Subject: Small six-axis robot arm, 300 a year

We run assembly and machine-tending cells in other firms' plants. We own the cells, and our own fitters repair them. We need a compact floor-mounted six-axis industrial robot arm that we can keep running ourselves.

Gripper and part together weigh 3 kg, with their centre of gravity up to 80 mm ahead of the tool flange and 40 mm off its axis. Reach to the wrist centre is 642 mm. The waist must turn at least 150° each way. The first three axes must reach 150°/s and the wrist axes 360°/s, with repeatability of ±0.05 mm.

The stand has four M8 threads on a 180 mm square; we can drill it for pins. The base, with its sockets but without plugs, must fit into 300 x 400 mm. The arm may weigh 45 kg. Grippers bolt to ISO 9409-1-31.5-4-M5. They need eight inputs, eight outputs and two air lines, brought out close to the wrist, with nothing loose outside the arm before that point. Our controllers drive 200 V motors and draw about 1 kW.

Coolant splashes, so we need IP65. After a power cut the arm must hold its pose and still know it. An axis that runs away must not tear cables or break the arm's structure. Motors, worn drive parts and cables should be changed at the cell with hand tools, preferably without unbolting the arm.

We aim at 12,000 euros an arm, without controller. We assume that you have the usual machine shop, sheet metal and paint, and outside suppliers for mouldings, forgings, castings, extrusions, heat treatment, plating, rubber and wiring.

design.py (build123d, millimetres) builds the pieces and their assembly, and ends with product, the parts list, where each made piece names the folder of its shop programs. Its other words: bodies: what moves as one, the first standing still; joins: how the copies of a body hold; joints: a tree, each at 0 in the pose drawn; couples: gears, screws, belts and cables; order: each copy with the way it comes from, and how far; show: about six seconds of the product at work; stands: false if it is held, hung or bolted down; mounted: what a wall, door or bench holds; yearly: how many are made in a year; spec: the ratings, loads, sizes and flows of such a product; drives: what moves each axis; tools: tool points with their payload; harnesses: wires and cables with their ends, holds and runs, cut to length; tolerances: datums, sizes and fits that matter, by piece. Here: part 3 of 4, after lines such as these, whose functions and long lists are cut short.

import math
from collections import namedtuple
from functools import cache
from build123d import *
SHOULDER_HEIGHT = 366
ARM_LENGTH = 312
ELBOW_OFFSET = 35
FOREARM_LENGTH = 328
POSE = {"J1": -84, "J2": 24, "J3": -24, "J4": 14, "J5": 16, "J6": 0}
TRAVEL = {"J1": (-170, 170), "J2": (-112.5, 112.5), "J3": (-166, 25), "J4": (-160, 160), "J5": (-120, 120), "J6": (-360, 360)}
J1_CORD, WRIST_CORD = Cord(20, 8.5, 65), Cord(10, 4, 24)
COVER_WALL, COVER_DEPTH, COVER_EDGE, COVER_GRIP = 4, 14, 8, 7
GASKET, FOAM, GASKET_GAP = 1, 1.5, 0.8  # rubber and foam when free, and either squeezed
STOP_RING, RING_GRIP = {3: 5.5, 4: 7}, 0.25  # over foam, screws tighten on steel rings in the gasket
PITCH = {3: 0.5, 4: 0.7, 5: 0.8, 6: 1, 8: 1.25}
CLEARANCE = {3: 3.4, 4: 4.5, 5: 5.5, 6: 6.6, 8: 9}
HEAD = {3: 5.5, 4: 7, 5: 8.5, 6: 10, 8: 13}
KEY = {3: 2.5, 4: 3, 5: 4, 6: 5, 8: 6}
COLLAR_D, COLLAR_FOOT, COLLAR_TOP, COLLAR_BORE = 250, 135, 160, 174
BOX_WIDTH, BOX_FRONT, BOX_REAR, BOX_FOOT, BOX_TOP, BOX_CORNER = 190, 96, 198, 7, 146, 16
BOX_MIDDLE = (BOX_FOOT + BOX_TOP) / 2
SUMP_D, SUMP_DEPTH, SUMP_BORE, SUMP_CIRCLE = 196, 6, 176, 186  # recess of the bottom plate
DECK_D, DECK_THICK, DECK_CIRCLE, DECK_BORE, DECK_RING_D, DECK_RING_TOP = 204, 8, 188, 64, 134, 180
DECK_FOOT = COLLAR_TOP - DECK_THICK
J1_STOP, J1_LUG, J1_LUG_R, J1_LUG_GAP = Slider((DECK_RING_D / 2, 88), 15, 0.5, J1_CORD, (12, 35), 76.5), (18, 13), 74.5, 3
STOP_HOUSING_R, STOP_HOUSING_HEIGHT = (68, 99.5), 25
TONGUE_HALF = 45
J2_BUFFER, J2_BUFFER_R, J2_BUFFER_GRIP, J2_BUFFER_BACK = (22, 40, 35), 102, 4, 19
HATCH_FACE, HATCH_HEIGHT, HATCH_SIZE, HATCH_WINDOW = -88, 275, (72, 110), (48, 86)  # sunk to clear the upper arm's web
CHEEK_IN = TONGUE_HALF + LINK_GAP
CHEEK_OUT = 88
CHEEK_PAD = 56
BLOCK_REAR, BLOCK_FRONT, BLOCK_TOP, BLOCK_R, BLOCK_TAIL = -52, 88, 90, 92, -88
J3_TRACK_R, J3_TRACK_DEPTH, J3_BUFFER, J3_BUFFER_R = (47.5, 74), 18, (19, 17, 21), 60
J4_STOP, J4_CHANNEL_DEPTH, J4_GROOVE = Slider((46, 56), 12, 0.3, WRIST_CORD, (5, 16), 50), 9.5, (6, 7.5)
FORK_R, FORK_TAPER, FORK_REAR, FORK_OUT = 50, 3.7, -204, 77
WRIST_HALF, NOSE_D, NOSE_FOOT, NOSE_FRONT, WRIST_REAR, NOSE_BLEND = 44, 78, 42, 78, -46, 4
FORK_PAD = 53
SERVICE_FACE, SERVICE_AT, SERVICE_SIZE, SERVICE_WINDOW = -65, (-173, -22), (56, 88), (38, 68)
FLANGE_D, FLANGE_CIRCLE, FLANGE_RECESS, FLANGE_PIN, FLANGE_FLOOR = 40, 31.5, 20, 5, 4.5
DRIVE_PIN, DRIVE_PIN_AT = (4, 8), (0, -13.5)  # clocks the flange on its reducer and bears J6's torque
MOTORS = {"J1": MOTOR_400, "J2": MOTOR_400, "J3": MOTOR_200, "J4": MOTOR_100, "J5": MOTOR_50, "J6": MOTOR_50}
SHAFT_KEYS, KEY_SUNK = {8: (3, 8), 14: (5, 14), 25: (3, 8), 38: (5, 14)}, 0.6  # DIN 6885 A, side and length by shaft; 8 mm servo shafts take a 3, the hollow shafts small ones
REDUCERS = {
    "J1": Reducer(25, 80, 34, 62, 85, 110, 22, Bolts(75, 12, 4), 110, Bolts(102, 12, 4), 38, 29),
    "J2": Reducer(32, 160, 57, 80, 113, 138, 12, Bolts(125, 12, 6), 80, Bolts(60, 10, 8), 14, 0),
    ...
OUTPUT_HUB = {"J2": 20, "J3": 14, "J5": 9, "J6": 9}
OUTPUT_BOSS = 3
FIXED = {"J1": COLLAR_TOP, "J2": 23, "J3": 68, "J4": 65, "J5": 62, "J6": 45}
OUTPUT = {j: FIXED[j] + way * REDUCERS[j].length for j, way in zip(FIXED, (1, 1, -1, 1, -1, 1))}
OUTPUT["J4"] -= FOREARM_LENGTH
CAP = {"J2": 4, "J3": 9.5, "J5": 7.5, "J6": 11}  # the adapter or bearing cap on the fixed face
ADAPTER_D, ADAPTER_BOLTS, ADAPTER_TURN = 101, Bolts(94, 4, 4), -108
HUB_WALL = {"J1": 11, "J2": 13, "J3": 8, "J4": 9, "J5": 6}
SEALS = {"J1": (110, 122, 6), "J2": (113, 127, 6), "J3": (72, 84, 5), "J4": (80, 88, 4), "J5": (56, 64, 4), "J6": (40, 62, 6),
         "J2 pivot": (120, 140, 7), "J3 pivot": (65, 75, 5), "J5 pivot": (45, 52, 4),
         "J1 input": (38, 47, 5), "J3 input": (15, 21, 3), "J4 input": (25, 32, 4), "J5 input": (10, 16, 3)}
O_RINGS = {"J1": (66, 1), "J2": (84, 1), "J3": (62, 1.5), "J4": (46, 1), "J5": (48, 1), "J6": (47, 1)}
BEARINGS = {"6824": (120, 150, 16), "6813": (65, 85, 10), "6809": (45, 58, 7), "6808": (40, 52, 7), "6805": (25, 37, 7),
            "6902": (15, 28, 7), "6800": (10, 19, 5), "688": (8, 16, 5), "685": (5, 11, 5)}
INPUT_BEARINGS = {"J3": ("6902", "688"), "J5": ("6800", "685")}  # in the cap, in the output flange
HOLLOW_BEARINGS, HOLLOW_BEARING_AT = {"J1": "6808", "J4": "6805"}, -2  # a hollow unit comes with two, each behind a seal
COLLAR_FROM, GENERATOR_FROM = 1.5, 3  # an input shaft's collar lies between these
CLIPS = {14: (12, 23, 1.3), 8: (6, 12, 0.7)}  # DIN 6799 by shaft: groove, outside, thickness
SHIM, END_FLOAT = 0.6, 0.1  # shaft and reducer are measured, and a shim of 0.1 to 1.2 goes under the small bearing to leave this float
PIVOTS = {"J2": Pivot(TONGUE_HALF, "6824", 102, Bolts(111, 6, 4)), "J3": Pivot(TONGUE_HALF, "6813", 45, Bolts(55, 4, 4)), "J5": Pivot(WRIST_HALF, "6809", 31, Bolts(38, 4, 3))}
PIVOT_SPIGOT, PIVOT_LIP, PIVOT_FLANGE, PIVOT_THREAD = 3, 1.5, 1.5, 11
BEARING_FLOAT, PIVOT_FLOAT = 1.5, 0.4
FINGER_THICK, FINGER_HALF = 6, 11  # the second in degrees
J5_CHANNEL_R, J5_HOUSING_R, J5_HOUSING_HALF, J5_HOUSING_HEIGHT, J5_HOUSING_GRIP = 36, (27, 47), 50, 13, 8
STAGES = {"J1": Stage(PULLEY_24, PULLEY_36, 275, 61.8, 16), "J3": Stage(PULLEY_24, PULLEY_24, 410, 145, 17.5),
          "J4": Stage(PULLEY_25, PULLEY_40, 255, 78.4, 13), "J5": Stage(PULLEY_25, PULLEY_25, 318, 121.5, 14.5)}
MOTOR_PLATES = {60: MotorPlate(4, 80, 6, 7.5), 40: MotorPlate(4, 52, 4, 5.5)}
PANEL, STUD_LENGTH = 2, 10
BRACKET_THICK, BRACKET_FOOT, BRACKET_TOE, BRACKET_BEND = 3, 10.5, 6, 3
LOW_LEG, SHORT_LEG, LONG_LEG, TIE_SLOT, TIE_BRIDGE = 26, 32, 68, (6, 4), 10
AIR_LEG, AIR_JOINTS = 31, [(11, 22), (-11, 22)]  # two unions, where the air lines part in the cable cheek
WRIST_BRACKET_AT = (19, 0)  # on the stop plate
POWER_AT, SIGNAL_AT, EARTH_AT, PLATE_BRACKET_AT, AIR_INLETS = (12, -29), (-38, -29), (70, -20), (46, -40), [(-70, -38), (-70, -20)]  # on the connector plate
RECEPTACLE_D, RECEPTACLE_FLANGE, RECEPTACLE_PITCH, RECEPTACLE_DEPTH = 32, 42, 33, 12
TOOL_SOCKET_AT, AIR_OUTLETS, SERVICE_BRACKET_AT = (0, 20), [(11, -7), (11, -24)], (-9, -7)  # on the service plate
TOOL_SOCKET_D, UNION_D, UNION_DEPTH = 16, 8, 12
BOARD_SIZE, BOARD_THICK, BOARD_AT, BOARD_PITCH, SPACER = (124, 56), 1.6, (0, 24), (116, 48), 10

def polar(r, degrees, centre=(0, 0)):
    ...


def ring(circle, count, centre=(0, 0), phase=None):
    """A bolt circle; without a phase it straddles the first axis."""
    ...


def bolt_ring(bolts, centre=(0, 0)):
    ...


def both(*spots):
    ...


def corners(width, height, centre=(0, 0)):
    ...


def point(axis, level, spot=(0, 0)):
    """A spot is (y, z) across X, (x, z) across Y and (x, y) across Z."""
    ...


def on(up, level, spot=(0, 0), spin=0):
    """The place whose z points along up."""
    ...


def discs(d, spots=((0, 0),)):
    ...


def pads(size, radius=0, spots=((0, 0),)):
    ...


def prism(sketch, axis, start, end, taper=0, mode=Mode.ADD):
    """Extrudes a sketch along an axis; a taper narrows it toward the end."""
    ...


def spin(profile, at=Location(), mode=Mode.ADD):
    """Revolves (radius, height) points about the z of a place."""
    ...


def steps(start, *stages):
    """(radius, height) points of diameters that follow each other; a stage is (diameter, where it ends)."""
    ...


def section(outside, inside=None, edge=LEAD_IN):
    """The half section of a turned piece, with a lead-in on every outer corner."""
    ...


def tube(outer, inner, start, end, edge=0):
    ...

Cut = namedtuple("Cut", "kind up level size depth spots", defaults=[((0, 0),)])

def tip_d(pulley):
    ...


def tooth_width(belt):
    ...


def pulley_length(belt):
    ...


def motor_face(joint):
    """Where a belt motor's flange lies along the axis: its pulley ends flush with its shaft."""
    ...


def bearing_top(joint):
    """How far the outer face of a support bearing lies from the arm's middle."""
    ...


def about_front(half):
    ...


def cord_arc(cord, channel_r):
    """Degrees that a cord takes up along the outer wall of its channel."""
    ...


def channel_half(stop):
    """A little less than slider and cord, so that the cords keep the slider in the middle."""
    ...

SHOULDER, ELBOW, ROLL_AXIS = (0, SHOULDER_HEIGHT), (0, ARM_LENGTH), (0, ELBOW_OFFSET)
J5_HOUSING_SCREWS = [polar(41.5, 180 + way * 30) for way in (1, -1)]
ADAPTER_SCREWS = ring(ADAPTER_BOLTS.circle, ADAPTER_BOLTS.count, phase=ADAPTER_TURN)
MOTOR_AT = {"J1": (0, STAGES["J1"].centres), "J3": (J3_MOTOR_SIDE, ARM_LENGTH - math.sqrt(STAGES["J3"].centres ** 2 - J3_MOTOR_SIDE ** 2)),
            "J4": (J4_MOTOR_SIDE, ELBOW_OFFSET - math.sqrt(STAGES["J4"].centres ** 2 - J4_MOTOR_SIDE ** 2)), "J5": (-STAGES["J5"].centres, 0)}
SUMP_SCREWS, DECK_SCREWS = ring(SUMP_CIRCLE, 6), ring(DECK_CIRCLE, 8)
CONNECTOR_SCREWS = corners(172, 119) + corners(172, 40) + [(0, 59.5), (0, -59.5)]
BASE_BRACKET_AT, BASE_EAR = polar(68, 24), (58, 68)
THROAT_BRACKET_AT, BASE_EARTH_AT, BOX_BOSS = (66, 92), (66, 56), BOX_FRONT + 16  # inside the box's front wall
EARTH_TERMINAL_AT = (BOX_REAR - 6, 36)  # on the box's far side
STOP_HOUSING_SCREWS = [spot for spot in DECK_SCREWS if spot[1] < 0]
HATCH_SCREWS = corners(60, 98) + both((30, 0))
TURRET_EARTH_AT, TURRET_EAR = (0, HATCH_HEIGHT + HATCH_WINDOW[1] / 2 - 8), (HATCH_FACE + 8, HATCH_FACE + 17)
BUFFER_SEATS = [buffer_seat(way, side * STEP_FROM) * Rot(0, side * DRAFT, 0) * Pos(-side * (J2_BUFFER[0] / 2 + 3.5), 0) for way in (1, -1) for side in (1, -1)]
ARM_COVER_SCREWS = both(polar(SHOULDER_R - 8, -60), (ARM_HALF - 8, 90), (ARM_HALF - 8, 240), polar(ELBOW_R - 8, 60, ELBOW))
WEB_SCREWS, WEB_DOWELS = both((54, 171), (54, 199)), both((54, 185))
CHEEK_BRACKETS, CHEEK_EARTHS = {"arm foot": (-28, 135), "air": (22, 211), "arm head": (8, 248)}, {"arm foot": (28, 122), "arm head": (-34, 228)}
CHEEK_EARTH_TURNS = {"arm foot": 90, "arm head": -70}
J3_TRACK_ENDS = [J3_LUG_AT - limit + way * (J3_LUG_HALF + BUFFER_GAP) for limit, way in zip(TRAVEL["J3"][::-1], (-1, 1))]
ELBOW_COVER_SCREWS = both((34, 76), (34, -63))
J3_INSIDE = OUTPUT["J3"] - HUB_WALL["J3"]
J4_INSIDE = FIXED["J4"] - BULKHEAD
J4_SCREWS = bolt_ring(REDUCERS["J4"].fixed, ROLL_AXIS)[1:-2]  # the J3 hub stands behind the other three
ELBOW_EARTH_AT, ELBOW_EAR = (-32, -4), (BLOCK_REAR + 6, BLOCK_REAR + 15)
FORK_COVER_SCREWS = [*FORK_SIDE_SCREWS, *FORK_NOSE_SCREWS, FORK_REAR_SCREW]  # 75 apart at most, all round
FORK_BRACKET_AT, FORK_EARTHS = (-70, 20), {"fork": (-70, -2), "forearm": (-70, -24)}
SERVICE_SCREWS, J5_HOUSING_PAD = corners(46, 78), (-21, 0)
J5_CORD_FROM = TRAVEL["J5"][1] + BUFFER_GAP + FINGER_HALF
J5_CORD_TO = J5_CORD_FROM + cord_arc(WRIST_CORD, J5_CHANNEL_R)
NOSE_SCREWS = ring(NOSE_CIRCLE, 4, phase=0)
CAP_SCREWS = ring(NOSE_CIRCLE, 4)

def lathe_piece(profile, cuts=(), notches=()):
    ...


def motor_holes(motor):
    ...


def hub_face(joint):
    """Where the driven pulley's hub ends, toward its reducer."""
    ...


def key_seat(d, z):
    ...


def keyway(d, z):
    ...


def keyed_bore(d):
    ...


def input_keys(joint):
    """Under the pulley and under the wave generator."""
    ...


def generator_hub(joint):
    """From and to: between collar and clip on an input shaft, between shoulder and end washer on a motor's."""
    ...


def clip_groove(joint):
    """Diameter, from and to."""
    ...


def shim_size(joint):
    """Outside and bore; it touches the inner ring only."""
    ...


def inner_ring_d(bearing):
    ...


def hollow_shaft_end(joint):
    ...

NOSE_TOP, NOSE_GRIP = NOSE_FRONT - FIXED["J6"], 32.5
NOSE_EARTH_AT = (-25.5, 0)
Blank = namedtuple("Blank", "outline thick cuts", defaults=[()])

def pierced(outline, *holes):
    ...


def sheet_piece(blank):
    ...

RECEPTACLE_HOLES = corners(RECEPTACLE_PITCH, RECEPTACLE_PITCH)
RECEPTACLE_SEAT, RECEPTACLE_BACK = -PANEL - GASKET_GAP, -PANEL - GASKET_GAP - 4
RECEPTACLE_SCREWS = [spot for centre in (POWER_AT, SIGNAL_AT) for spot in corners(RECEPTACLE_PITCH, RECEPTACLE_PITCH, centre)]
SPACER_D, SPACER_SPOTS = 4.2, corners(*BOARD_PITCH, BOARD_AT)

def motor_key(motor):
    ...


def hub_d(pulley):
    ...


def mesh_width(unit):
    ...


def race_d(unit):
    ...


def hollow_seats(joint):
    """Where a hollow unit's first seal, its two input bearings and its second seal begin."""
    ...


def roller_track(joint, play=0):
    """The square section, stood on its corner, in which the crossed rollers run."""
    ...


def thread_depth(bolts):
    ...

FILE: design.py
@cache
def make_flexspline(joint):
    unit = REDUCERS[joint]
    end, bolts = unit.length, unit.driven
    with BuildPart() as spline:
        if unit.hollow:
            (_, _, seat, seal), outer, seal_d = hollow_seats(joint), BEARINGS[HOLLOW_BEARINGS[joint]][1], SEALS[f"{joint} input"][1]
            spin(section(steps(end - unit.flange_thick, (unit.flange, end)), steps(end - unit.flange_thick, (unit.body + 0.08, end - 2.5), (seal_d, end)), 0.3))
            spin(section(steps(seat, (outer + 3, end - 1)), steps(seat, (outer, seal), (seal_d, end - 1)), 0))
            spin(tube(unit.pitch_d, unit.pitch_d - 1.6, 5.5, end - 1))
            prism(discs(CLEARANCE[bolts.size], bolt_ring(bolts)), "Z", 0, end, mode=Mode.SUBTRACT)
        else:
            hub = end - OUTPUT_HUB[joint]
            spin(section(steps(hub, (race_d(unit), end - OUTPUT_BOSS), (unit.output, end)), edge=0.3))
            spin(tube(unit.pitch_d, unit.pitch_d - 1.6, GENERATOR_FROM, hub + 1))
            prism(discs(bolts.size, bolt_ring(bolts)), "Z", end, end - thread_depth(bolts), mode=Mode.SUBTRACT)
            if joint == "J6":
                prism(discs(DRIVE_PIN[0], [DRIVE_PIN_AT]), "Z", end, end - DRIVE_PIN[1] / 2, mode=Mode.SUBTRACT)
            if joint in INPUT_BEARINGS:
                _, outer, width = BEARINGS[INPUT_BEARINGS[joint][1]]
                spin(section(steps(hub, (outer, hub + width), (outer - 2, hub + width + 1)), edge=0), mode=Mode.SUBTRACT)
        spin(roller_track(joint, 0.04), mode=Mode.SUBTRACT)
    return spline.part


@cache
def make_wave_generator(joint):
    unit = REDUCERS[joint]
    plug = unit.pitch_d - 1.68
    with BuildPart() as generator:
        if unit.hollow:
            start, end = hollow_shaft_end(joint), unit.length - 0.5
            (_, first, second, seal), journal = hollow_seats(joint), BEARINGS[HOLLOW_BEARINGS[joint]][0]
            outside = steps(start, (unit.shaft, first + 0.1), (journal, 5.1), (journal + 3, 6), (plug, 6 + mesh_width(unit)), (journal + 3, second - 0.1), (journal, seal - 0.1), (unit.shaft, end))
            spin(section(outside, steps(start, (unit.hollow, end)), 0.3))
            keyway(unit.shaft, input_keys(joint)[0])
        else:
            start, end = generator_hub(joint)
            prism(discs(plug), "Z", GENERATOR_FROM, GENERATOR_FROM + mesh_width(unit))
            prism(discs(2 * unit.shaft), "Z", start, end)
            prism(discs(2 * unit.shaft), "Z", end, unit.length, mode=Mode.SUBTRACT)
            prism(keyed_bore(unit.shaft), "Z", start, end, mode=Mode.SUBTRACT)
    return generator.part


def ball_track(bearing, play=0):
    """The row of balls in a support bearing, drawn with its inner ring."""
    r, width = inner_ring_d(bearing) / 2 + play, BEARINGS[bearing][2]
    return [(r, 0.25 * width), (r + 0.25 * width, 0.4 * width), (r + 0.25 * width, 0.6 * width), (r, 0.75 * width)] * (r > 20)


@cache
def make_inner_ring(bearing):
    bore, _, width = BEARINGS[bearing]
    return lathe_piece(section([(inner_ring_d(bearing) / 2, 0), *ball_track(bearing), (inner_ring_d(bearing) / 2, width)], steps(0, (bore, width)), 0))


@cache
def make_outer_ring(bearing):
    _, outer, width = BEARINGS[bearing]
    r = inner_ring_d(bearing) / 2 + 0.05
    return lathe_piece(section(steps(0, (outer, width)), [(r, 0), *ball_track(bearing, 0.05), (r, width)], 0.3))


@cache
def make_shim(joint):
    return lathe_piece(tube(*shim_size(joint), 0, SHIM))


@cache
def make_clip(d):
    groove, outer, thick = CLIPS[d]
    return sheet_piece(Blank(pierced(discs(outer), discs(groove), pads((outer, 0.85 * groove), 0, [(outer / 2, 0)])), thick))


@cache
def make_stop_ring(size):
    return lathe_piece(tube(STOP_RING[size], CLEARANCE[size], 0, GASKET_GAP))


@cache
def make_cord(cord, channel_r):  # bent into its channel
    with BuildPart() as buffer:
        with BuildSketch(Plane.XZ), Locations((channel_r - cord.d / 2, cord.d / 2)):
            Circle(cord.d / 2)
            Circle(cord.bore / 2, mode=Mode.SUBTRACT)
        revolve(axis=Axis.Z, revolution_arc=cord_arc(cord, channel_r))
    return buffer.part


@cache
def make_j2_buffer():
    width, length, height = J2_BUFFER
    return sheet_piece(Blank(pads((width, length), 2), height, [Cut("bore", "+Z", height, HEAD[4] + 0.5, height - J2_BUFFER_GRIP), Cut("drill", "+Z", height, CLEARANCE[4], height)]))


@cache
def make_j3_buffer():
    return sheet_piece(Blank(pads(J3_BUFFER[:2]), J3_BUFFER[2]))


@cache
def make_lip_seal(joint):
    shaft, outer, width = SEALS[joint]
    a, b = shaft / 2, outer / 2
    return lathe_piece([(b, 0), (b, width), (a + 0.6, width), (a - 0.1, 1), (a + 0.5, 0.4), (a + 1.1, 1), (a + 1.6, width - 1.2), (b - 1.2, width - 1.2), (b - 1.2, 0)])


@cache
def make_o_ring(joint):
    bore, cord = O_RINGS[joint]
    with BuildPart() as o_ring:
        Torus((bore + cord) / 2, cord / 2)
    return o_ring.part


@cache
def make_belt(joint):
    """The driven pulley is at the origin, the motor's on +x. Teeth are drawn on the free spans."""
    stage = STAGES[joint]
    belt, big, small = stage.driver.belt, tip_d(stage.driven) / 2 + 0.02, tip_d(stage.driver) / 2 + 0.02
    lean, motor = math.degrees(math.acos((big - small) / stage.centres)), (stage.centres, 0)
    with BuildSketch() as band:
        for back, mode in ((0.35 * belt.pitch, Mode.ADD), (0, Mode.SUBTRACT)):
            with BuildLine():
                ThreePointArc(*(polar(big + back, a) for a in (lean, 180, -lean)))
                ThreePointArc(*(polar(small + back, a, motor) for a in (-lean, 0, lean)))
                for a in (lean, -lean):
                    Line(polar(big + back, a), polar(small + back, a, motor))
            make_face(mode=mode)
        for a in (lean, -lean):
            start, end = Vector(polar(big - 0.2, a)), Vector(polar(small - 0.2, a, motor))
            add(discs(0.58 * belt.pitch, [start + (end - start).normalized() * s for s in range(14, round((end - start).length) - 12, belt.pitch)]))
    return sheet_piece(Blank(band.sketch, belt.width))


def hexagon(flats):
    with BuildSketch() as outline:
        RegularPolygon(flats / 2, 6, major_radius=False)
    return outline.sketch


def shank(d, length):
    return [(0, -length), (0.38 * d, -length), (d / 2, 0.12 * d - length), (d / 2, 0)]


@cache
def make_cap_screw(d, length):
    with BuildPart() as screw:
        spin([*shank(d, length), (HEAD[d] / 2, 0), (HEAD[d] / 2, 0.9 * d), (0.45 * HEAD[d], d), (0, d)])
        prism(hexagon(KEY[d]), "Z", d, 0.45 * d, mode=Mode.SUBTRACT)
    return screw.part


@cache
def make_button_screw(d, length):
    with BuildPart() as screw:
        spin([*shank(d, length), (0.95 * d, 0), (0.95 * d, 0.08 * d), (0.86 * d, 0.22 * d), (0.4 * d, 0.55 * d), (0, 0.55 * d)])
        prism(hexagon(KEY[d] - 0.5), "Z", d, 0.2 * d, mode=Mode.SUBTRACT)
    return screw.part


@cache
def make_set_screw(d, length):
    with BuildPart() as screw:
        spin([*shank(d, length), (0, 0)])
        prism(hexagon(d / 2), "Z", 0, -0.39 * length, mode=Mode.SUBTRACT)
    return screw.part


WASHERS = {3: (12, 3.2, 1), 4: (9, 4.3, 0.8), 5: (20, 5.3, 1.5), 6: (12, 6.4, 1.6)}


@cache
def make_washer(d):
    outer, bore, thick = WASHERS[d]
    return lathe_piece(tube(outer, bore, 0, thick))


LOCK_WASHER = 0.5


@cache
def make_earth_lock_washer():  # drawn without its teeth
    return lathe_piece(tube(8, 4.3, 0, LOCK_WASHER))


@cache
def make_dowel(d, length):
    return lathe_piece(section(steps(0, (d, length)), edge=d / 10))


@cache
def make_clinch_stud():  # its head and knurl sink flush into the sheet
    return lathe_piece([*shank(4, STUD_LENGTH), (0, 0)])


@cache
def make_nut_m4():
    return sheet_piece(Blank(pierced(hexagon(7), discs(4)), 3.2))


@cache
def make_spacer():
    return lathe_piece(section(steps(0, (SPACER_D, SPACER)), steps(0, (0, SPACER / 2), (3, SPACER)), 0))


def contacts(rings, pitch):
    return [(0, 0)] + [spot for k in range(1, rings + 1) for spot in ring(2 * k * pitch, 6 * k)]


RECEPTACLE_PINS, TOOL_PINS = contacts(3, 4), contacts(2, 2.4)


@cache
def make_receptacle():  # fitted from behind, so that the harness comes off the plate without unsoldering
    with BuildPart() as receptacle:
        prism(pierced(pads((RECEPTACLE_FLANGE,) * 2, 4), discs(3, RECEPTACLE_HOLES)), "Z", RECEPTACLE_BACK, RECEPTACLE_SEAT)
        spin(section(steps(-RECEPTACLE_DEPTH, (RECEPTACLE_D, 20))))
        prism(pierced(discs(RECEPTACLE_D - 4), discs(1.6, RECEPTACLE_PINS)), "Z", 8, 16, mode=Mode.SUBTRACT)
        prism(discs(RECEPTACLE_D - 4), "Z", 16, 20, mode=Mode.SUBTRACT)
    return receptacle.part


@cache
def make_tool_socket():
    with BuildPart() as socket:
        spin(section(steps(-RECEPTACLE_DEPTH, (TOOL_SOCKET_D, 0), (TOOL_SOCKET_D + 4, 3), (TOOL_SOCKET_D, 10))))
        prism(discs(1, TOOL_PINS), "Z", 10, 4, mode=Mode.SUBTRACT)
    return socket.part


@cache
def make_air_union():
    with BuildPart() as union:
        spin(section(steps(-UNION_DEPTH, (UNION_D, 1), (UNION_D + 1, UNION_DEPTH))))
        prism(hexagon(UNION_D + 3), "Z", 0, 4)
        prism(discs(4), "Z", -UNION_DEPTH, UNION_DEPTH, mode=Mode.SUBTRACT)
    return union.part


@cache
def make_panel_nut(d):
    return sheet_piece(Blank(pierced(hexagon(d + 3), discs(d)), 3))


BASE = Location()
TURRET = Rot(0, 0, POSE["J1"] - 90)
ARM = TURRET * Pos(0, 0, SHOULDER_HEIGHT) * Rot(0, POSE["J2"], 0)
BLOCK = ARM * Pos(0, 0, ARM_LENGTH) * Rot(0, POSE["J3"], 0)
FORK = BLOCK * Pos(FOREARM_LENGTH, 0, ELBOW_OFFSET) * Rot(POSE["J4"], 0, 0)
WRIST = FORK * Rot(0, POSE["J5"], 0)

# ================================================================ fitting up: places, bodies and the order of assembly
# Cap screws are class 12.9, zinc flake coated. Every screw and nut but the earth's goes in with medium thread locker, which also seals the holes that run through a wall (an earth screw's is stopped with sealant);
# keyed hubs get retaining compound; the web, the nose, the deck, the pivots' ends and the seats of reducers and motors get liquid gasket. None is listed as a join
# Bearings are sealed and reducers filled with grease. Lip seals, dowels, keys and clinched parts are drawn without the oversize that they grip by
PAINT = "#97a5ab paint"
PIECES, PLACES, BODIES, JOINS, JOINTS, COUPLES, DRIVES = {}, {}, {"base": []}, [], [], [], []
MOTOR_PLACES, TIES, EARTHS = {}, {}, {}
LINKS = {"J1": ("base", "turret"), "J2": ("turret", "upper arm"), "J3": ("upper arm", "elbow"), "J4": ("elbow", "forearm"), "J5": ("forearm", "wrist"), "J6": ("wrist", "flange")}
UNIT_AT = {"J1": on("+Z", FIXED["J1"]), "J2": TURRET * on("+Y", FIXED["J2"], SHOULDER, 180), "J3": ARM * on("-Y", FIXED["J3"], ELBOW),
           "J4": BLOCK * on("+X", FIXED["J4"], ROLL_AXIS), "J5": FORK * on("-Y", FIXED["J5"]), "J6": WRIST * on("+X", FIXED["J6"], spin=90)}
SENSE = {"J1": 1, "J2": 1, "J3": -1, "J4": 1, "J5": -1, "J6": 1}  # of each axis against its reducer's z
OUTPUT_AT = {j: UNIT_AT[j] * Rot(0, 0, SENSE[j] * POSE[j] - 90 * (j in ("J1", "J6"))) for j in UNIT_AT}

# rated torque in N m (motor x ratio x 0.7, or the reducer's rating if that is less; J4's seals take half of its motor), the peak that the controller allows, degrees a second
RATINGS = {"J1": (82, 150, 250), "J2": (142, 250, 180), "J3": (52, 100, 250), "J4": (9, 26, 412), "J5": (9, 26, 412), "J6": (5.4, 16, 660)}
# stator, rotor, brake, encoder
MOTOR_GRAMS = {400: (800, 300, 330, 70), 200: (480, 190, 330, 70), 100: (330, 85, 180, 40), 50: (230, 60, 180, 40)}
# circular spline, rollers, flexspline, wave generator; in a hollow unit also each input bearing. J2 is of the light type, with an aluminium case
REDUCER_GRAMS = {"J1": (690, 100, 790, 450, 33), "J2": (1000, 170, 680, 350), "J3": (590, 50, 230, 110), "J4": (320, 35, 400, 200, 22), "J5": (310, 10, 75, 45), "J6": (265, 15, 115, 65)}
FLIP = Rot(180, 0, 0)


def where(at, *xyz):
    return [round(v, 3) for v in (at * Pos(*xyz)).position]


def heading(at, *xyz):
    return [round(v, 6) for v in ((at * Pos(*xyz)).position - at.position).normalized()]


def lift(at, z):
    return at * Pos(0, 0, z)


def fit(piece, body, places):
    known = PLACES.setdefault(piece, [])
    names = [f"{piece}-{len(known) + k + 1}" for k in range(len(places))]
    known += places
    BODIES.setdefault(body, []).extend(names)
    return names


def made(piece, material, finish, body, *places):
    PIECES[piece] = {"folder": piece.lower().replace(" ", "_"), "material": material, "finish": finish}
    return fit(piece, body, places)


def bought(piece, sold_as, body, *places, **facts):
    PIECES[piece] = {"bought": sold_as, **facts}
    return fit(piece, body, places)


def casting(piece, body, at):
    return made(piece, "aluminium A356", PAINT, body, at)


def put(copies, at=None, way=1, travel=60):
    """A step that comes in along the z of a place."""
    return {"put": copies, "from": heading(at, 0, 0, way), "travel": travel} if at is not None else {"put": copies}


def by_way_of(step, link, *moves):
    """The same step along several straight moves, given in a link's frame from its place outward."""
    return {"put": step["put"], "path": [[v * Vector(move).length for v in heading(link, *move)] for move in moves]}


def bench(name, work, at, way=1, travel=200):
    return [{"group": name, "steps": work}, put(["@" + name], at, way, travel)]


def thread(size, start, end, male=False, pitch=None):
    return {"male": male, "d": size, "pitch": pitch or PITCH[size], "from": list(start), "to": list(end)}


def screws(size, length, body, at, spots=((0, 0),), head="Cap"):
    standard = {"Cap": "ISO4762", "Button": "ISO7380", "Set": "ISO4026"}[head]
    copies = bought(f"{head} screw M{size}x{length}", f"{standard} M{size}x{length}", body, *(at * Pos(*spot) for spot in spots), finish="zinc steel")
    return put(copies, at, travel=length + 10)


def shaft_key(d, shaft, body, at, z):
    (side, length), seat = SHAFT_KEYS[d], at * key_seat(d, z)
    key = bought(f"Key {side}x{length}", f"parallel key DIN 6885 A, {side} x {side} x {length}", body, seat, material="steel", finish="steel")
    return put(pressed(key, shaft), seat, travel=12)


def pressed(copies, host):
    JOINS.extend([copy, host, "press"] for copy in copies)
    return copies


def bearing(name, at, inner_body, outer_body):
    bore, outer, width = BEARINGS[name]
    grams = {"6824": 540, "6813": 130, "6809": 40}.get(name)
    sold_as = f"sealed ball bearing {name}-2RS, {bore} x {outer} x {width}" if grams else f"BEARING {name}"
    rings = []
    for part, body, share in (("inner", inner_body, 0.4), ("outer", outer_body, 0.6)):
        rings += bought(f"Bearing {name} {part} ring", sold_as, body, at, finish="steel", **({"material": "steel", "grams": grams * share} if grams else {}))
    return rings


def lip_seal(joint, body, host, mouth):
    shaft, outer, width = SEALS[joint]
    seal = bought(f"{joint} lip seal", f"radial shaft seal {shaft} x {outer} x {width} NBR", body, lift(mouth, -width), material="rubber NBR", finish="grey rubber")
    return put(pressed(seal, host), mouth)


def o_ring(joint):
    bore, cord = O_RINGS[joint]
    return bought(f"{joint} O-ring", f"ORING {bore}x{cord}", LINKS[joint][0], lift(UNIT_AT[joint], 0.39 * cord), material="rubber NBR", finish="black rubber")


def motor_unit(joint, at):
    motor, link = MOTORS[joint], LINKS[joint][0]
    sold_as = f"AC servo motor {motor.watts} W 200 V, {motor.frame} mm frame, {motor.watts / 314:.2f} N m, 6000 rpm max, with keyway, shaft seal, 24 V brake {1.3 if motor.frame == 60 else 0.32} N m and 17-bit absolute encoder"
    parts = []
    for part, grams, material, finish in zip(("stator", "rotor", "brake", "encoder"), MOTOR_GRAMS[motor.watts], ("steel", "steel", "steel", "PBT-GF30"), ("black paint", "steel", "dark grey paint", "#8c1d18 plastic")):
        parts += bought(f"Motor {motor.watts} W {part}", sold_as, f"{joint} rotor" if part == "rotor" else link, at, grams=grams, material=material, finish=finish,
                        threads=[thread(motor.end, (0, 0, motor.reach), (0, 0, motor.reach - 2 * motor.end))] * (part == "rotor"))
    JOINTS.append({"name": f"{joint} rotor", "type": "hinge", "on": link, "moves": f"{joint} rotor", "at": where(at, 0, 0, 0), "axis": heading(at, 0, 0, 1)})
    DRIVES.append({"joint": joint, "by": parts[:2], **dict(zip(("rated", "peak", "speed"), RATINGS[joint])), "brake": True})
    MOTOR_PLACES[joint] = (at, parts)
    return parts


def input_body(joint):
    return f"{joint} input" if joint in STAGES else f"{joint} rotor"


def reducer_unit(joint):
    """Sets up the axis, and gives circular spline, rollers, flexspline and wave generator, then a hollow unit's input bearings and seals."""
    unit, at, (link, driven) = REDUCERS[joint], UNIT_AT[joint], LINKS[joint]
    kind = "housed hollow shaft hat unit with input bearings, seals and" if unit.hollow else "flat cup unit with" if joint == "J6" else "high torque cup unit with"
    sold_as = f"strain wave reducer size {unit.size}, ratio {unit.ratio}, {kind} crossed roller bearing"
    bolts, face, way = (unit.fixed, 0, 1) if unit.hollow else (unit.driven, unit.length, -1)
    tapped = {"circular spline" if unit.hollow else "flexspline": [thread(bolts.size, (*s, face), (*s, face + way * thread_depth(bolts))) for s in bolt_ring(bolts)]}
    if joint == "J2":
        tapped["circular spline"] = [thread(ADAPTER_BOLTS.size, (*s, 0), (*s, thread_depth(ADAPTER_BOLTS) + 1)) for s in ADAPTER_SCREWS]
    parts = []
    for part, grams, body in zip(("circular spline", "cross roller bearing", "flexspline", "wave generator"), REDUCER_GRAMS[joint], (link, link, driven, input_body(joint))):
        parts += bought(f"{joint} {part}", sold_as, body, OUTPUT_AT[joint] if body == driven else at, grams=grams, material="steel", finish="steel", threads=tapped.get(part, []))
    if unit.hollow:
        _, first, second, last = hollow_seats(joint)
        for body, seat, seal in ((link, first, lift(at, first) * FLIP), (driven, second, lift(at, last))):
            parts += bought(f"{joint} input bearing", sold_as, body, lift(at, seat), grams=REDUCER_GRAMS[joint][4], material="steel", finish="steel")
            parts += bought(f"{joint} input lip seal", sold_as, body, seal, grams=2, material="rubber NBR", finish="grey rubber")
    JOINTS.append({"name": joint, "type": "hinge", "on": link, "moves": driven, "at": AXIS_POINTS[joint], "axis": heading(at, 0, 0, SENSE[joint]), "range": [end - POSE[joint] for end in TRAVEL[joint]]})
    if joint in STAGES:
        JOINTS.append({"name": input_body(joint), "type": "hinge", "on": link, "moves": input_body(joint), "at": where(at, 0, 0, 0), "axis": heading(at, 0, 0, SENSE[joint])})
    COUPLES.append({"follows": input_body(joint), "drive": joint, "ratio": -unit.ratio, "between": [parts[3], parts[2]], "unit": True})
    return parts


AXIS_POINTS = {"J1": where(BASE, 0, 0, OUTPUT["J1"]), "J2": where(ARM, 0, 0, 0), "J3": where(BLOCK, 0, 0, 0), "J4": where(FORK, OUTPUT["J4"], 0, 0), "J5": where(FORK, 0, 0, 0), "J6": where(WRIST, OUTPUT["J6"], 0, 0)}


def pulley_on(pulley, body, at, flanged=False):
    """One set screw bears on the key, the other on the shaft. Only the motor's pulley guides the belt on both sides; the belt slides off the other."""
    belt, r = pulley.belt, pulley.bore / 2
    length, spot, tips = belt.screw + 2, (0, belt.hub / 2), {"+X": r + (1 - KEY_SUNK) * SHAFT_KEYS[pulley.bore][0], "+Y": r}
    wheel = bought(f"{'Flanged pulley' if flanged else 'Pulley'} {pulley.teeth}",
                   f"timing pulley HTD {belt.pitch}M, {pulley.teeth} teeth, for a {belt.width} mm belt, {'flanged, ' * flanged}hard anodised, bore {pulley.bore} H7 with keyway and two M{belt.screw} threads",
                   body, at, material="aluminium", finish="aluminium", threads=[thread(belt.screw, point(up, hub_d(pulley) / 2, spot), point(up, tip, spot)) for up, tip in tips.items()])
    return [put(wheel, at), *(screws(belt.screw, length, body, at * on(up, tip + length, spot), head="Set") for up, tip in tips.items())]


def belt_drive(joint, at, driven_pulley, sockets=0):
    """The motor on its slotted plate, and the belt."""
    motor, stage, link = MOTORS[joint], STAGES[joint], LINKS[joint][0]
    plate, belt, turned_at = MOTOR_PLATES[motor.frame], stage.driver.belt, at * Rot(0, 0, sockets)
    pulley = pulley_on(stage.driver, f"{joint} rotor", lift(turned_at, motor.reach - pulley_length(belt)), True)
    way = -1 if REDUCERS[joint].hollow else 1
    parts = motor_unit(joint, turned_at)
    work = bench(f"{joint} motor", [put(parts), shaft_key(motor.shaft, parts[1], f"{joint} rotor", turned_at, motor_key(motor)), put(made(f"Motor plate {motor.frame}", "mild steel S235", "zinc steel", link, at), at),
                                    screws(4, 10, link, lift(turned_at, -motor.flange) * FLIP, [(u, -v) for u, v in motor_holes(motor)]), *pulley], at, way)
    if joint == "J1":
        work[1] = by_way_of(work[1], BASE, (0, -9, 0), (0, 0, -200))
    face, slots = lift(at, plate.thick) if way > 0 else at * FLIP, both((plate.span / 2, 0))
    work += [put(bought(f"Washer M{plate.screw}", f"ISO7089 M{plate.screw}", link, *(face * Pos(*s) for s in slots)), face, travel=15),
             screws(plate.screw, 2 * plate.screw + 4, link, lift(face, WASHERS[plate.screw][2]), slots)]
    edge = Plane(lift(at, motor.reach - belt.flange - tooth_width(belt) + 0.5))
    centre = UNIT_AT[joint].position.project_to_plane(edge)
    loop = bought(f"{joint} belt", f"toothed belt HTD {stage.length}-{belt.pitch}M-{belt.width}, {belt.pitch} mm pitch", link,
                  Plane(centre, x_dir=edge.origin - centre, z_dir=edge.z_dir).location, material="rubber CR", finish="black rubber")
    COUPLES.append({"follows": f"{joint} rotor", "drive": input_body(joint), "between": [pulley[0]["put"][0], driven_pulley], "belt": loop[0]})
    # the endless belt is laid round the motor's pulley and slid on the other before the plate's screws are tightened
    return work + [{"put": loop, "in_place": "wound"}]


def hollow_drive(joint):
    """Cable tube, reducer and pulley, screwed to the link that they turn; also gives the pulley's name. The harness runs through this drive's belt:
    a new J1 belt passes over the two receptacles, and for J4's the plugs in the forearm are parted and drawn back through the tube one by one."""
    unit, stage, at, driven = REDUCERS[joint], STAGES[joint], OUTPUT_AT[joint], LINKS[joint][1]
    parts, pulley = reducer_unit(joint), pulley_on(stage.driven, input_body(joint), lift(UNIT_AT[joint], hub_face(joint)) * FLIP)
    return [put(made(f"{joint} cable tube", "acetal (POM)", "white plastic", driven, at), at, -1), put(parts, at, -1, 120),
            screws(unit.driven.size, unit.flange_thick + 2 * unit.driven.size, driven, lift(at, unit.length - unit.flange_thick) * FLIP, bolt_ring(unit.driven)),
            put(o_ring(joint), at, -1), shaft_key(unit.shaft, parts[3], input_body(joint), UNIT_AT[joint], input_keys(joint)[0]), *pulley], pulley[0]["put"][0]


def cheek_drive(joint, screw_length):
    """Reducer, input shaft, bearing cap and pulley, screwed into a cheek; also gives the pulley's name."""
    unit, stage, at, (link, driven), body = REDUCERS[joint], STAGES[joint], UNIT_AT[joint], LINKS[joint], input_body(joint)
    *housing, generator = reducer_unit(joint)
    (big, small), hub = INPUT_BEARINGS[joint], lift(at, unit.length - OUTPUT_HUB[joint])
    shaft = made(f"{joint} input shaft", "steel C45", "blackened steel", body, at)
    cap, seat = made(f"{joint} bearing cap", "aluminium 6061-T6", "aluminium", link, at), lift(at, COLLAR_FROM - BEARINGS[big][2])
    pulley = pulley_on(stage.driven, body, lift(at, hub_face(joint)) * FLIP)
    clip = bought(f"{joint} clip", f"DIN6799 {CLIPS[unit.shaft][0]}", body, lift(at, clip_groove(joint)[1]), finish="blackened steel")
    shim = bought(f"{joint} shim", "bearing shim ring {:g} x {:g}, thickness chosen at assembly".format(*shim_size(joint)), body, lift(hub, -SHIM), material="steel", finish="steel")
    sealed = [put(cap), lip_seal(f"{joint} input", link, cap[0], lift(at, -CAP[joint]) * FLIP)]
    cartridge = [put(shaft), shaft_key(unit.shaft, shaft[0], body, at, input_keys(joint)[1]), put([generator], at), by_way_of(put(clip), at, (-25, 0, 0)),
                 put(bearing(big, seat, body, link), at, -1), *bench(f"{joint} bearing cap", sealed, at, -1, 60),
                 shaft_key(unit.shaft, shaft[0], body, at, input_keys(joint)[0]), *pulley]
    pilot = bearing(small, hub, body, driven)
    pressed([f"Bearing {big} inner ring-1", pilot[0]], shaft[0])  # both outer rings slide in, each against a shoulder
    cartridge += [put(shim, at), put(pilot, at)]
    return [put(housing, at, -1, 100), put(o_ring(joint), at, -1), *bench(f"{joint} input shaft", cartridge, at, -1),
            screws(unit.fixed.size, screw_length, link, lift(at, -CAP[joint]) * FLIP, bolt_ring(unit.fixed))], pulley[0]["put"][0]


def direct_drive(joint, adapter, pin=None):
    """Motor and reducer on either side of their adapter; a screw in the shaft's end draws the keyed wave generator against the shoulder.
    A drive pin is pressed into the output beforehand, with an anvil in the empty cup, so that no bearing takes the force."""
    motor, at, rotor = MOTORS[joint], UNIT_AT[joint], input_body(joint)
    *housing, generator = reducer_unit(joint)
    face, end, (outer, bore, thick) = lift(at, -CAP[joint]), lift(at, generator_hub(joint)[1]), WASHERS[motor.end]
    parts = motor_unit(joint, face)
    reducer = bench(f"{joint} reducer", [put(housing), put(pressed(pin, housing[2]), at)], at, travel=60) if pin else [put(housing, at)]
    return [put(adapter), put(parts, at, -1), screws(4, 2 * motor.flange, LINKS[joint][0], lift(face, -motor.flange) * FLIP, [(u, -v) for u, v in motor_holes(motor)]),
            by_way_of(shaft_key(motor.shaft, parts[1], rotor, face, motor_key(motor)), at, (5, 0, 0), (0, 0, 50)), put([generator], at),
            put(bought(f"Washer M{motor.end}", f"shaft end washer {bore} x {outer} x {thick}", rotor, end, material="steel"), at), screws(motor.end, 2 * motor.end, rotor, lift(end, thick)),
            put(o_ring(joint), at), *reducer]


def output_screws(joint, length, wall):
    unit = REDUCERS[joint]
    return screws(unit.driven.size, length, LINKS[joint][1], lift(OUTPUT_AT[joint], unit.length + wall), bolt_ring(unit.driven))


def support(joint, inner, inner_body, cheek, cheek_body, screw_length):
    """Seal, bearing and hollow pivot, at the elbow its cable bracket and at the wrist its stop plate; inner is the joint's middle in the inner link."""
    pivot, top, at = PIVOTS[joint], bearing_top(joint), inner * on("-Y", 0)
    seat, end = lift(at, top - BEARINGS[pivot.bearing][2]), lift(at, top + PIVOT_FLANGE)
    sleeve = made(f"{joint} pivot", "steel C45", "nickel", inner_body, lift(at, pivot.side - PIVOT_SPIGOT))
    rings = bearing(pivot.bearing, seat, inner_body, cheek_body)
    pressed(rings[:1], sleeve[0])
    work = [lip_seal(f"{joint} pivot", cheek_body, cheek, lift(seat, -BEARING_FLOAT)), *bench(f"{joint} pivot", [put(sleeve), put(rings, at, -1)], at)]
    spots = bolt_ring(pivot.bolts)
    if joint == "J3":
        work += bracket("pivot", inner_body, end * Pos(*spots.pop(2)) * Rot(0, 0, 75), screw_length=40, leg=LOW_LEG)
    if joint == "J5":
        work.append(put(made("J5 stop plate", "structural steel S355", "zinc steel", inner_body, end), at))
        end = lift(end, FINGER_THICK)
    return [*work, screws(pivot.bolts.size, screw_length, inner_body, end, spots)]


def stud(piece, sheet, body, at):
    """Pressed in from outside; at lies on the sheet's inner face."""
    copy = bought(piece, f"self-clinching flush head stud M4 x {STUD_LENGTH}", body, lift(at, -PANEL) * FLIP, material="steel", finish="zinc steel", threads=[thread(4, (0, 0, -PANEL), (0, 0, -STUD_LENGTH), True)])
    return put(pressed(copy, sheet), at, -1, 20)


def nut(body, at):
    return put(bought("Nut M4", "ISO4032 M4", body, at, finish="zinc steel"), at, travel=15)


def tie_bracket(tie, body, at, leg=SHORT_LEG):
    size = {LOW_LEG: "Low", SHORT_LEG: "Short", LONG_LEG: "Long"}[leg]
    copy = made(f"{size} cable bracket", "mild steel S235", "zinc steel", body, at)
    TIES[tie] = (copy[0], at * Pos(BRACKET_FOOT, 0, leg - TIE_BRIDGE / 2))
    return copy


def bracket(tie, body, at, sheet=None, screw_length=10, leg=SHORT_LEG):
    """A low or short one is screwed on, a long one stands on a stud in a sheet."""
    copy = tie_bracket(tie, body, at, LONG_LEG if sheet else leg)
    if sheet:
        return [stud("Bracket stud", sheet, body, at), put(copy, at, travel=120), nut(body, lift(at, BRACKET_THICK))]
    return [put(copy, at, travel=120), screws(4, screw_length, body, lift(at, BRACKET_THICK))]


def lock_washer(body, at):
    return put(bought("Earth lock washer", "serrated lock washer DIN 6798 A4.3", body, at, material="spring steel", finish="zinc steel"), at, travel=15)


def earth_screw(name, body, at):
    """On bare metal, and for nothing else. It is tightened over the earth wire's ring, which leaves along x, when the harness is laid"""
    work = [lock_washer(body, at), screws(4, 6, body, lift(at, LOCK_WASHER))]
    EARTHS[name] = (work[1]["put"][0], lift(at, LOCK_WASHER))
    return work


def gasket(piece, body, face, moves=((0, 0, 60),)):
    return by_way_of(put(made(piece, "rubber NBR", "grey rubber", body, lift(face, (GASKET_GAP - GASKET) / 2))), face, *moves)


LIFTED_OFF = ((0, 0, 15), (0, 200, 0))  # for a cover that faces a neighbouring link


def cover(name, body, face, size, spots, moves=((0, 0, 60),), foam=False):
    at = lift(face, GASKET_GAP)
    seal = foam_gasket(f"{name} gasket", body, face, size, spots, moves) if foam else [gasket(f"{name} gasket", body, face, moves)]
    return [*seal, by_way_of(put(casting(f"{name} cover", body, at)), at, *moves), screws(size, 16, body, lift(at, COVER_GRIP), spots)]


def foam_gasket(piece, body, face, size, spots, moves=((0, 0, 60),)):
    seal = made(piece, "foam", "grey rubber", body, lift(face, (GASKET_GAP - FOAM) / 2))
    rings = bought(f"Stop ring M{size}", f"spacer ring {CLEARANCE[size]} x {STOP_RING[size]} x {GASKET_GAP}", body, *(face * Pos(*spot) for spot in spots), material="stainless steel", finish="steel")
    group, step = bench(piece.lower(), [put(seal), put(pressed(rings, seal[0]), face, travel=10)], face)
    return [group, by_way_of(step, face, *moves)]


def panel(piece, seal, body, face, spots, moves=((0, 0, 60),)):
    at = lift(face, GASKET_GAP)
    return [*foam_gasket(seal, body, face, 3, spots, moves), by_way_of(put(made(piece, "steel DC01", PAINT, body, at)), at, *moves), screws(3, 8, body, lift(at, PANEL), spots, "Button")]


def through_panel(piece, sold_as, d, grams, body, plate, spots, thick=PANEL, travel=60):
    fittings = bought(piece, sold_as, body, *(plate * Pos(*s, thick) for s in spots), material="brass", finish="nickel", grams=grams, threads=[thread(d, (0, 0, 0), (0, 0, -UNION_DEPTH), True, 0.75)])
    nuts = bought(f"Panel nut M{d}", f"panel nut M{d}x0.75", body, *(plate * Pos(*s) * FLIP for s in spots), material="brass", finish="nickel", threads=[thread(d, (0, 0, 0), (0, 0, 3), False, 0.75)])
    return [put(fittings, plate, travel=travel), put(nuts, plate, -1, 20)]


def air_unions(body, plate, spots, **sizes):
    return through_panel("Air union", "push-in bulkhead union for 4 mm hose, M8x0.75, with a sealing ring under its collar", UNION_D, 7, body, plate, spots, **sizes)


def buffer_cords(joint, cord, host, at, starts):
    """Each is glued by its far end only, so that it stays in while the stop is put together."""
    cords = bought(f"{joint} buffer", "polyurethane spring tube {} x {} x {}, 95 Shore A".format(*cord), LINKS[joint][0], *(at * Rot(0, 0, start) for start in starts), material="rubber PU", finish="grey rubber")
    JOINS.extend([copy, host, "glue"] for copy in cords)
    return cords


def sliding_stop(joint, stop, host, floor):
    """Gives the steps that fit the slider with its pin, and the two cords."""
    link, (start, end) = LINKS[joint][0], about_front(channel_half(stop))
    slider = made(f"{joint} stop slider", "structural steel S355", "zinc steel", link, floor)
    pin = bought(f"{joint} stop pin", "hardened dowel pin ISO 8734, {} m6 x {}".format(*stop.pin), link, floor * Pos(0, -stop.pin_r, 0.5), material="steel", finish="steel")
    return (bench(f"{joint} stop slider", [put(slider), put(pressed(pin, slider[0]), floor)], floor),
            buffer_cords(joint, stop.cord, host, floor, (end - cord_arc(stop.cord, stop.radii[1]), start)))


def waist_stop():
    deck = on("+Z", COLLAR_TOP)
    housing = made("J1 stop housing", "aluminium 6061-T6", "aluminium", "base", deck)
    slider, cords = sliding_stop("J1", J1_STOP, housing[0], deck)
    return [*slider, *bench("J1 stop housing", [put(housing), put(cords, deck, -1, 40)], deck), screws(6, 45, "base", lift(deck, STOP_HOUSING_HEIGHT), STOP_HOUSING_SCREWS)]


def wrist_stop():
    floor = FORK * on("-Y", -bearing_top("J5"))
    housing = made("J5 stop housing", "aluminium 6061-T6", "aluminium", "forearm", floor)
    cords = buffer_cords("J5", WRIST_CORD, housing[0], floor, (J5_CORD_FROM, -J5_CORD_TO))
    return [*bench("J5 stop housing", [put(housing), put(cords, floor, -1, 25)], floor), screws(4, 16, "forearm", lift(floor, J5_HOUSING_GRIP), J5_HOUSING_SCREWS)]


def fit_waist():
    deck = [put(made("J1 deck", "aluminium A356", "aluminium", "base", BASE)), lip_seal("J1", "base", "J1 deck-1", on("+Z", DECK_RING_TOP))]
    drive, pulley = hollow_drive("J1")
    turret = [put(casting("Turret", "turret", TURRET)), *earth_screw("turret", "turret", TURRET * on("-X", TURRET_EAR[0], TURRET_EARTH_AT, 90)), *drive]
    for seat in (TURRET * seat for seat in BUFFER_SEATS):
        block = bought("J2 buffer", "polyurethane buffer block {} x {} x {}, 80 Shore A, counterbored for M4 on a steel insert".format(*J2_BUFFER), "turret", seat, material="rubber PU", finish="#97a5ab plastic")
        turret += [put(block, seat, travel=25), screws(4, 10, "turret", lift(seat, J2_BUFFER_GRIP))]
    return [*bracket("base", "base", on("-Z", BASE_EAR[0], BASE_BRACKET_AT, -160)), *bracket("throat", "base", on("+Y", BOX_BOSS, THROAT_BRACKET_AT, 180)),
            *earth_screw("base", "base", on("+Y", BOX_BOSS, BASE_EARTH_AT, 90)), *earth_screw("outside", "base", on("+X", BOX_WIDTH / 2, EARTH_TERMINAL_AT)),
            *bench("deck", deck, BASE), screws(6, 20, "base", on("+Z", COLLAR_TOP), [spot for spot in DECK_SCREWS if spot not in STOP_HOUSING_SCREWS]), *waist_stop(), *bench("turret", turret, BASE),
            screws(4, 16, "base", on("-Z", DECK_FOOT), bolt_ring(REDUCERS["J1"].fixed)), *belt_drive("J1", on("+Z", motor_face("J1"), MOTOR_AT["J1"]), pulley, 90)]


def fit_shoulder():
    at, unit = UNIT_AT["J2"], REDUCERS["J2"]
    dowels = bought("Dowel 6x16", "ISO2338 6x16", "upper arm", *(ARM * on("-Y", 9 - CHEEK_IN, spot) for spot in WEB_DOWELS))
    arm = [put(casting("Upper arm", "upper arm", ARM)), lip_seal("J2", "upper arm", "Upper arm-1", ARM * on("-Y", CHEEK_IN)), put(pressed(dowels, "Upper arm-1"), at, -1)]
    back, (under, *others) = lift(at, -CAP["J2"]) * FLIP, [(u, -v) for u, v in ADAPTER_SCREWS]
    drive = [*direct_drive("J2", made("J2 adapter", "aluminium 6061-T6", "aluminium", "turret", at)), screws(4, 12, "turret", back, others),
             *bracket("turret", "turret", back * Pos(*under), screw_length=16)]
    return [*bench("J2 drive", drive, at), screws(6, 25, "turret", lift(at, unit.flange_thick), bolt_ring(unit.fixed)), *bench("upper arm", arm, at), output_screws("J2", 20, CHEEK_OUT - OUTPUT["J2"])]


def fit_elbow():
    side, front = ARM * on("-Y", 0), BLOCK * on("+X", BLOCK_FRONT, ROLL_AXIS)
    drive, pulley = cheek_drive("J3", 30)
    slider, cords = sliding_stop("J4", J4_STOP, "Elbow block-1", lift(front, -J4_CHANNEL_DEPTH))
    block = [put(casting("Elbow block", "elbow", BLOCK)), lip_seal("J3", "elbow", "Elbow block-1", BLOCK * on("+Y", TONGUE_HALF)), lip_seal("J4", "elbow", "Elbow block-1", front), *slider, put(cords, front, travel=25)]
    cheek = [put(casting("Arm cheek", "upper arm", ARM))]
    for angle, up in zip(J3_TRACK_ENDS, ("+Z", "-Z")):
        end = ARM * Pos(0, 0, ARM_LENGTH) * Rot(0, -angle, 0) * on(up, 0, (J3_BUFFER_R, J3_BUFFER[1] / 2 - J3_TRACK_DEPTH - CHEEK_IN))
        pad = bought("J3 buffer", "polyurethane buffer pad {} x {} x {}, 95 Shore A".format(*J3_BUFFER), "upper arm", end, material="rubber PU", finish="grey rubber")
        JOINS.append([pad[0], "Arm cheek-1", "glue"])
        cheek.append(put(pad, side, -1, 25))
    foot, air, head = (ARM * on("-Y", -CHEEK_PAD, spot, turn) for spot, turn in zip(CHEEK_BRACKETS.values(), (0, -90, -15)))
    return [*drive, *bench("elbow", block, side), output_screws("J3", 16, HUB_WALL["J3"]),
            *bench("arm cheek", cheek, side), screws(6, 20, "upper arm", lift(side, CHEEK_PAD), WEB_SCREWS),
            *support("J2", TURRET * Pos(0, 0, SHOULDER_HEIGHT), "turret", "Arm cheek-1", "upper arm", 40), *support("J3", BLOCK, "elbow", "Arm cheek-1", "upper arm", 35),
            *(step for name, spot in CHEEK_EARTHS.items() for step in earth_screw(name, "upper arm", ARM * on("-Y", -CHEEK_PAD, spot, CHEEK_EARTH_TURNS[name]))),
            *bracket("arm foot", "upper arm", foot), *bracket("arm head", "upper arm", head),
            put(made("Air bracket", "mild steel S235", "zinc steel", "upper arm", air), air), screws(4, 10, "upper arm", lift(air, BRACKET_THICK)),
            *air_unions("upper arm", air * on("+X", BRACKET_FOOT - BRACKET_THICK), AIR_JOINTS, thick=BRACKET_THICK, travel=20),
            *belt_drive("J3", ARM * on("+Y", motor_face("J3"), MOTOR_AT["J3"]), pulley)]


def fit_forearm():
    drive, pulley = hollow_drive("J4")
    return [*bench("forearm", [put(casting("Forearm", "forearm", FORK)), *drive], UNIT_AT["J4"]), screws(3, 12, "elbow", BLOCK * on("-X", J4_INSIDE), [(y, -z) for y, z in J4_SCREWS]),
            *bracket("elbow", "elbow", BLOCK * on("-Y", J3_INSIDE, spin=135)), *earth_screw("elbow", "elbow", BLOCK * on("-X", ELBOW_EAR[0], ELBOW_EARTH_AT, -30)),
            *belt_drive("J4", BLOCK * on("+X", motor_face("J4"), MOTOR_AT["J4"]), pulley, 90)]


def fit_wrist():
    at, unit = UNIT_AT["J6"], REDUCERS["J6"]
    housing = [put(casting("Wrist housing", "wrist", WRIST)), lip_seal("J5", "wrist", "Wrist housing-1", WRIST * on("+Y", WRIST_HALF))]
    drive, pulley = cheek_drive("J5", 20)
    output = lift(OUTPUT_AT["J6"], unit.length)
    pin = bought("J6 drive pin", "ISO2338 {}x{}".format(*DRIVE_PIN), "flange", output * Pos(*DRIVE_PIN_AT, -DRIVE_PIN[1] / 2))
    nose = [*direct_drive("J6", made("Wrist nose", "aluminium 6061-T6", PAINT, "wrist", at), pin), screws(3, 30, "wrist", lift(at, unit.flange_thick), bolt_ring(unit.fixed)),
            put(made("Tool flange", "steel C45", "nickel", "flange", output), at), output_screws("J6", 10, FLANGE_FLOOR), lip_seal("J6", "wrist", "Wrist nose-1", lift(at, NOSE_TOP)),
            *earth_screw("wrist", "wrist", at * on("-Z", -CAP["J6"], NOSE_EARTH_AT, -90))]
    seat = WRIST * on("-Y", -bearing_top("J5") - PIVOT_FLANGE - FINGER_THICK - BRACKET_THICK, WRIST_BRACKET_AT, 180)
    return [*bench("wrist", housing, FORK * on("+X", 0)), *drive, output_screws("J5", 12, HUB_WALL["J5"]), *support("J5", WRIST, "wrist", "Forearm-1", "forearm", 35), *wrist_stop(),
            put(tie_bracket("wrist", "wrist", seat * FLIP), seat, travel=40), put(bought("Washer M4", "ISO7089 M4", "wrist", seat), seat), screws(4, 8, "wrist", lift(seat, WASHERS[4][2]), head="Button"),
            *bracket("fork", "forearm", FORK * on("-Y", -FORK_PAD, FORK_BRACKET_AT, 90)), *(step for name, spot in FORK_EARTHS.items() for step in earth_screw(name, "forearm", FORK * on("-Y", -FORK_PAD, spot, 180))),
            *belt_drive("J5", FORK * on("+Y", motor_face("J5"), MOTOR_AT["J5"], -90), pulley, 90),
            *bench("nose", nose, at), screws(3, 40, "wrist", WRIST * on("+X", NOSE_FOOT + NOSE_GRIP), NOSE_SCREWS)]


REAR_FACE, SERVICE_SEAT = on("+Y", BOX_REAR, (0, BOX_MIDDLE), 180), FORK * on("-Z", SERVICE_FACE, SERVICE_AT)
REAR_PLATE, SERVICE_PLATE = lift(REAR_FACE, GASKET_GAP), lift(SERVICE_SEAT, GASKET_GAP)

def fit_plates():
    service = [put(made("Service plate", "steel DC01", PAINT, "forearm", SERVICE_PLATE)), *air_unions("forearm", SERVICE_PLATE, AIR_OUTLETS),
               *through_panel("Tool socket", "M16 panel socket, 19 solder contacts, 60 V 1 A, IP67 with its panel seal", TOOL_SOCKET_D, 16, "forearm", SERVICE_PLATE, [TOOL_SOCKET_AT]),
               *bracket("forearm", "forearm", SERVICE_PLATE * on("-Z", 0, SERVICE_BRACKET_AT, 90), "Service plate-1")]
    outside, earth, board = lift(REAR_PLATE, PANEL), REAR_PLATE * on("-Z", 0, EARTH_AT), REAR_PLATE * on("-Z", PANEL - SPACER, BOARD_AT, 180)
    rear = [put(made("Connector plate", "steel DC01", PAINT, "base", REAR_PLATE)),
            put(pressed(bought("Board spacer", f"self-clinching blind spacer, M3, {SPACER} long", "base", *(outside * Pos(*s) * FLIP for s in SPACER_SPOTS),
                               material="steel", finish="zinc steel", threads=[thread(3, (0, 0, SPACER), (0, 0, SPACER / 2))]), "Connector plate-1"), outside),
            put(made("Receptacle gasket", "rubber NBR", "grey rubber", "base", *(REAR_PLATE * on("-Z", (GASKET - GASKET_GAP) / 2, spot) for spot in (POWER_AT, SIGNAL_AT))), outside, -1),
            *(put(bought(f"{use} receptacle", f"circular rear-mounting flange receptacle, 37 solder contacts, 500 V 13 A, IP67, key {key}", "base", outside * Pos(*spot), material="aluminium", finish="nickel", grams=70,
                         threads=[thread(3, (*s, RECEPTACLE_SEAT), (*s, RECEPTACLE_BACK)) for s in RECEPTACLE_HOLES]), outside, -1)
              for use, key, spot in (("Power", "N", POWER_AT), ("Signal", "W", SIGNAL_AT))),
            screws(3, 8, "base", outside, RECEPTACLE_SCREWS, "Button"), *air_unions("base", REAR_PLATE, AIR_INLETS),
            *bracket("box", "base", REAR_PLATE * on("-Z", 0, PLATE_BRACKET_AT, -90), "Connector plate-1"),
            stud("Earth stud", "Connector plate-1", "base", earth), lock_washer("base", earth),
            nut("base", lift(earth, LOCK_WASHER)),  # tightened over the earth wire's ring
            put(made("Battery board", "FR4", "green", "base", board), board), screws(3, 6, "base", lift(board, BOARD_THICK), corners(*BOARD_PITCH), "Button")]
    EARTHS["plate"] = ("Earth stud-1", lift(earth, LOCK_WASHER) * Rot(0, 0, 180))
    return [*foam_gasket("Service gasket", "forearm", SERVICE_SEAT, 3, SERVICE_SCREWS), *bench("service plate", service, SERVICE_SEAT), screws(3, 8, "forearm", lift(SERVICE_PLATE, PANEL), SERVICE_SCREWS, "Button"),
            *foam_gasket("Connector gasket", "base", REAR_FACE, 4, CONNECTOR_SCREWS), *bench("connector plate", rear, REAR_FACE), screws(4, 10, "base", outside, CONNECTOR_SCREWS, "Button"),
            *panel("Bottom plate", "Bottom gasket", "base", on("-Z", SUMP_DEPTH), SUMP_SCREWS)]


def fit_covers():
    return [*cover("Arm", "upper arm", ARM * on("+Y", CHEEK_OUT, spin=180), 4, ARM_COVER_SCREWS, foam=True), *cover("Arm", "upper arm", ARM * on("-Y", -CHEEK_OUT), 4, ARM_COVER_SCREWS, foam=True),
            *cover("Elbow", "elbow", BLOCK * on("-X", BLOCK_REAR, spin=180), 4, ELBOW_COVER_SCREWS, LIFTED_OFF),
            *cover("Forearm", "forearm", FORK * on("+Y", FORK_OUT), 3, FORK_COVER_SCREWS), *cover("Forearm", "forearm", FORK * on("-Y", -FORK_OUT), 3, FORK_COVER_SCREWS),
            *panel("Turret panel", "Turret gasket", "turret", TURRET * on("-X", HATCH_FACE, (0, HATCH_HEIGHT)), HATCH_SCREWS),
            *panel("Wrist cover", "Wrist gasket", "wrist", WRIST * on("-X", WRIST_REAR, spin=180), CAP_SCREWS, LIFTED_OFF)]


ORDER = [put(casting("Base", "base", BASE)), *fit_waist(), *fit_shoulder(), *fit_elbow(), *fit_forearm(), *fit_wrist(), *fit_plates(), *fit_covers()]


def close_sizes(cuts, *datums):
    """Seats and pin holes are H7; pin holes are placed closely enough for two round dowels."""
    return {"general": "ISO 2768-mK", "datums": [list(datum) for datum in datums],
            "features": [{"at": where(on(cut.up, cut.level, spot), cut.size / 2, 0, -0.6 * cut.depth), "size": "H7", "position": 0.03 if cut.kind == "ream" else 0.06, "ra": 1.6}
                         for cut in cuts if cut.kind in ("seat", "ream") for spot in cut.spots]}
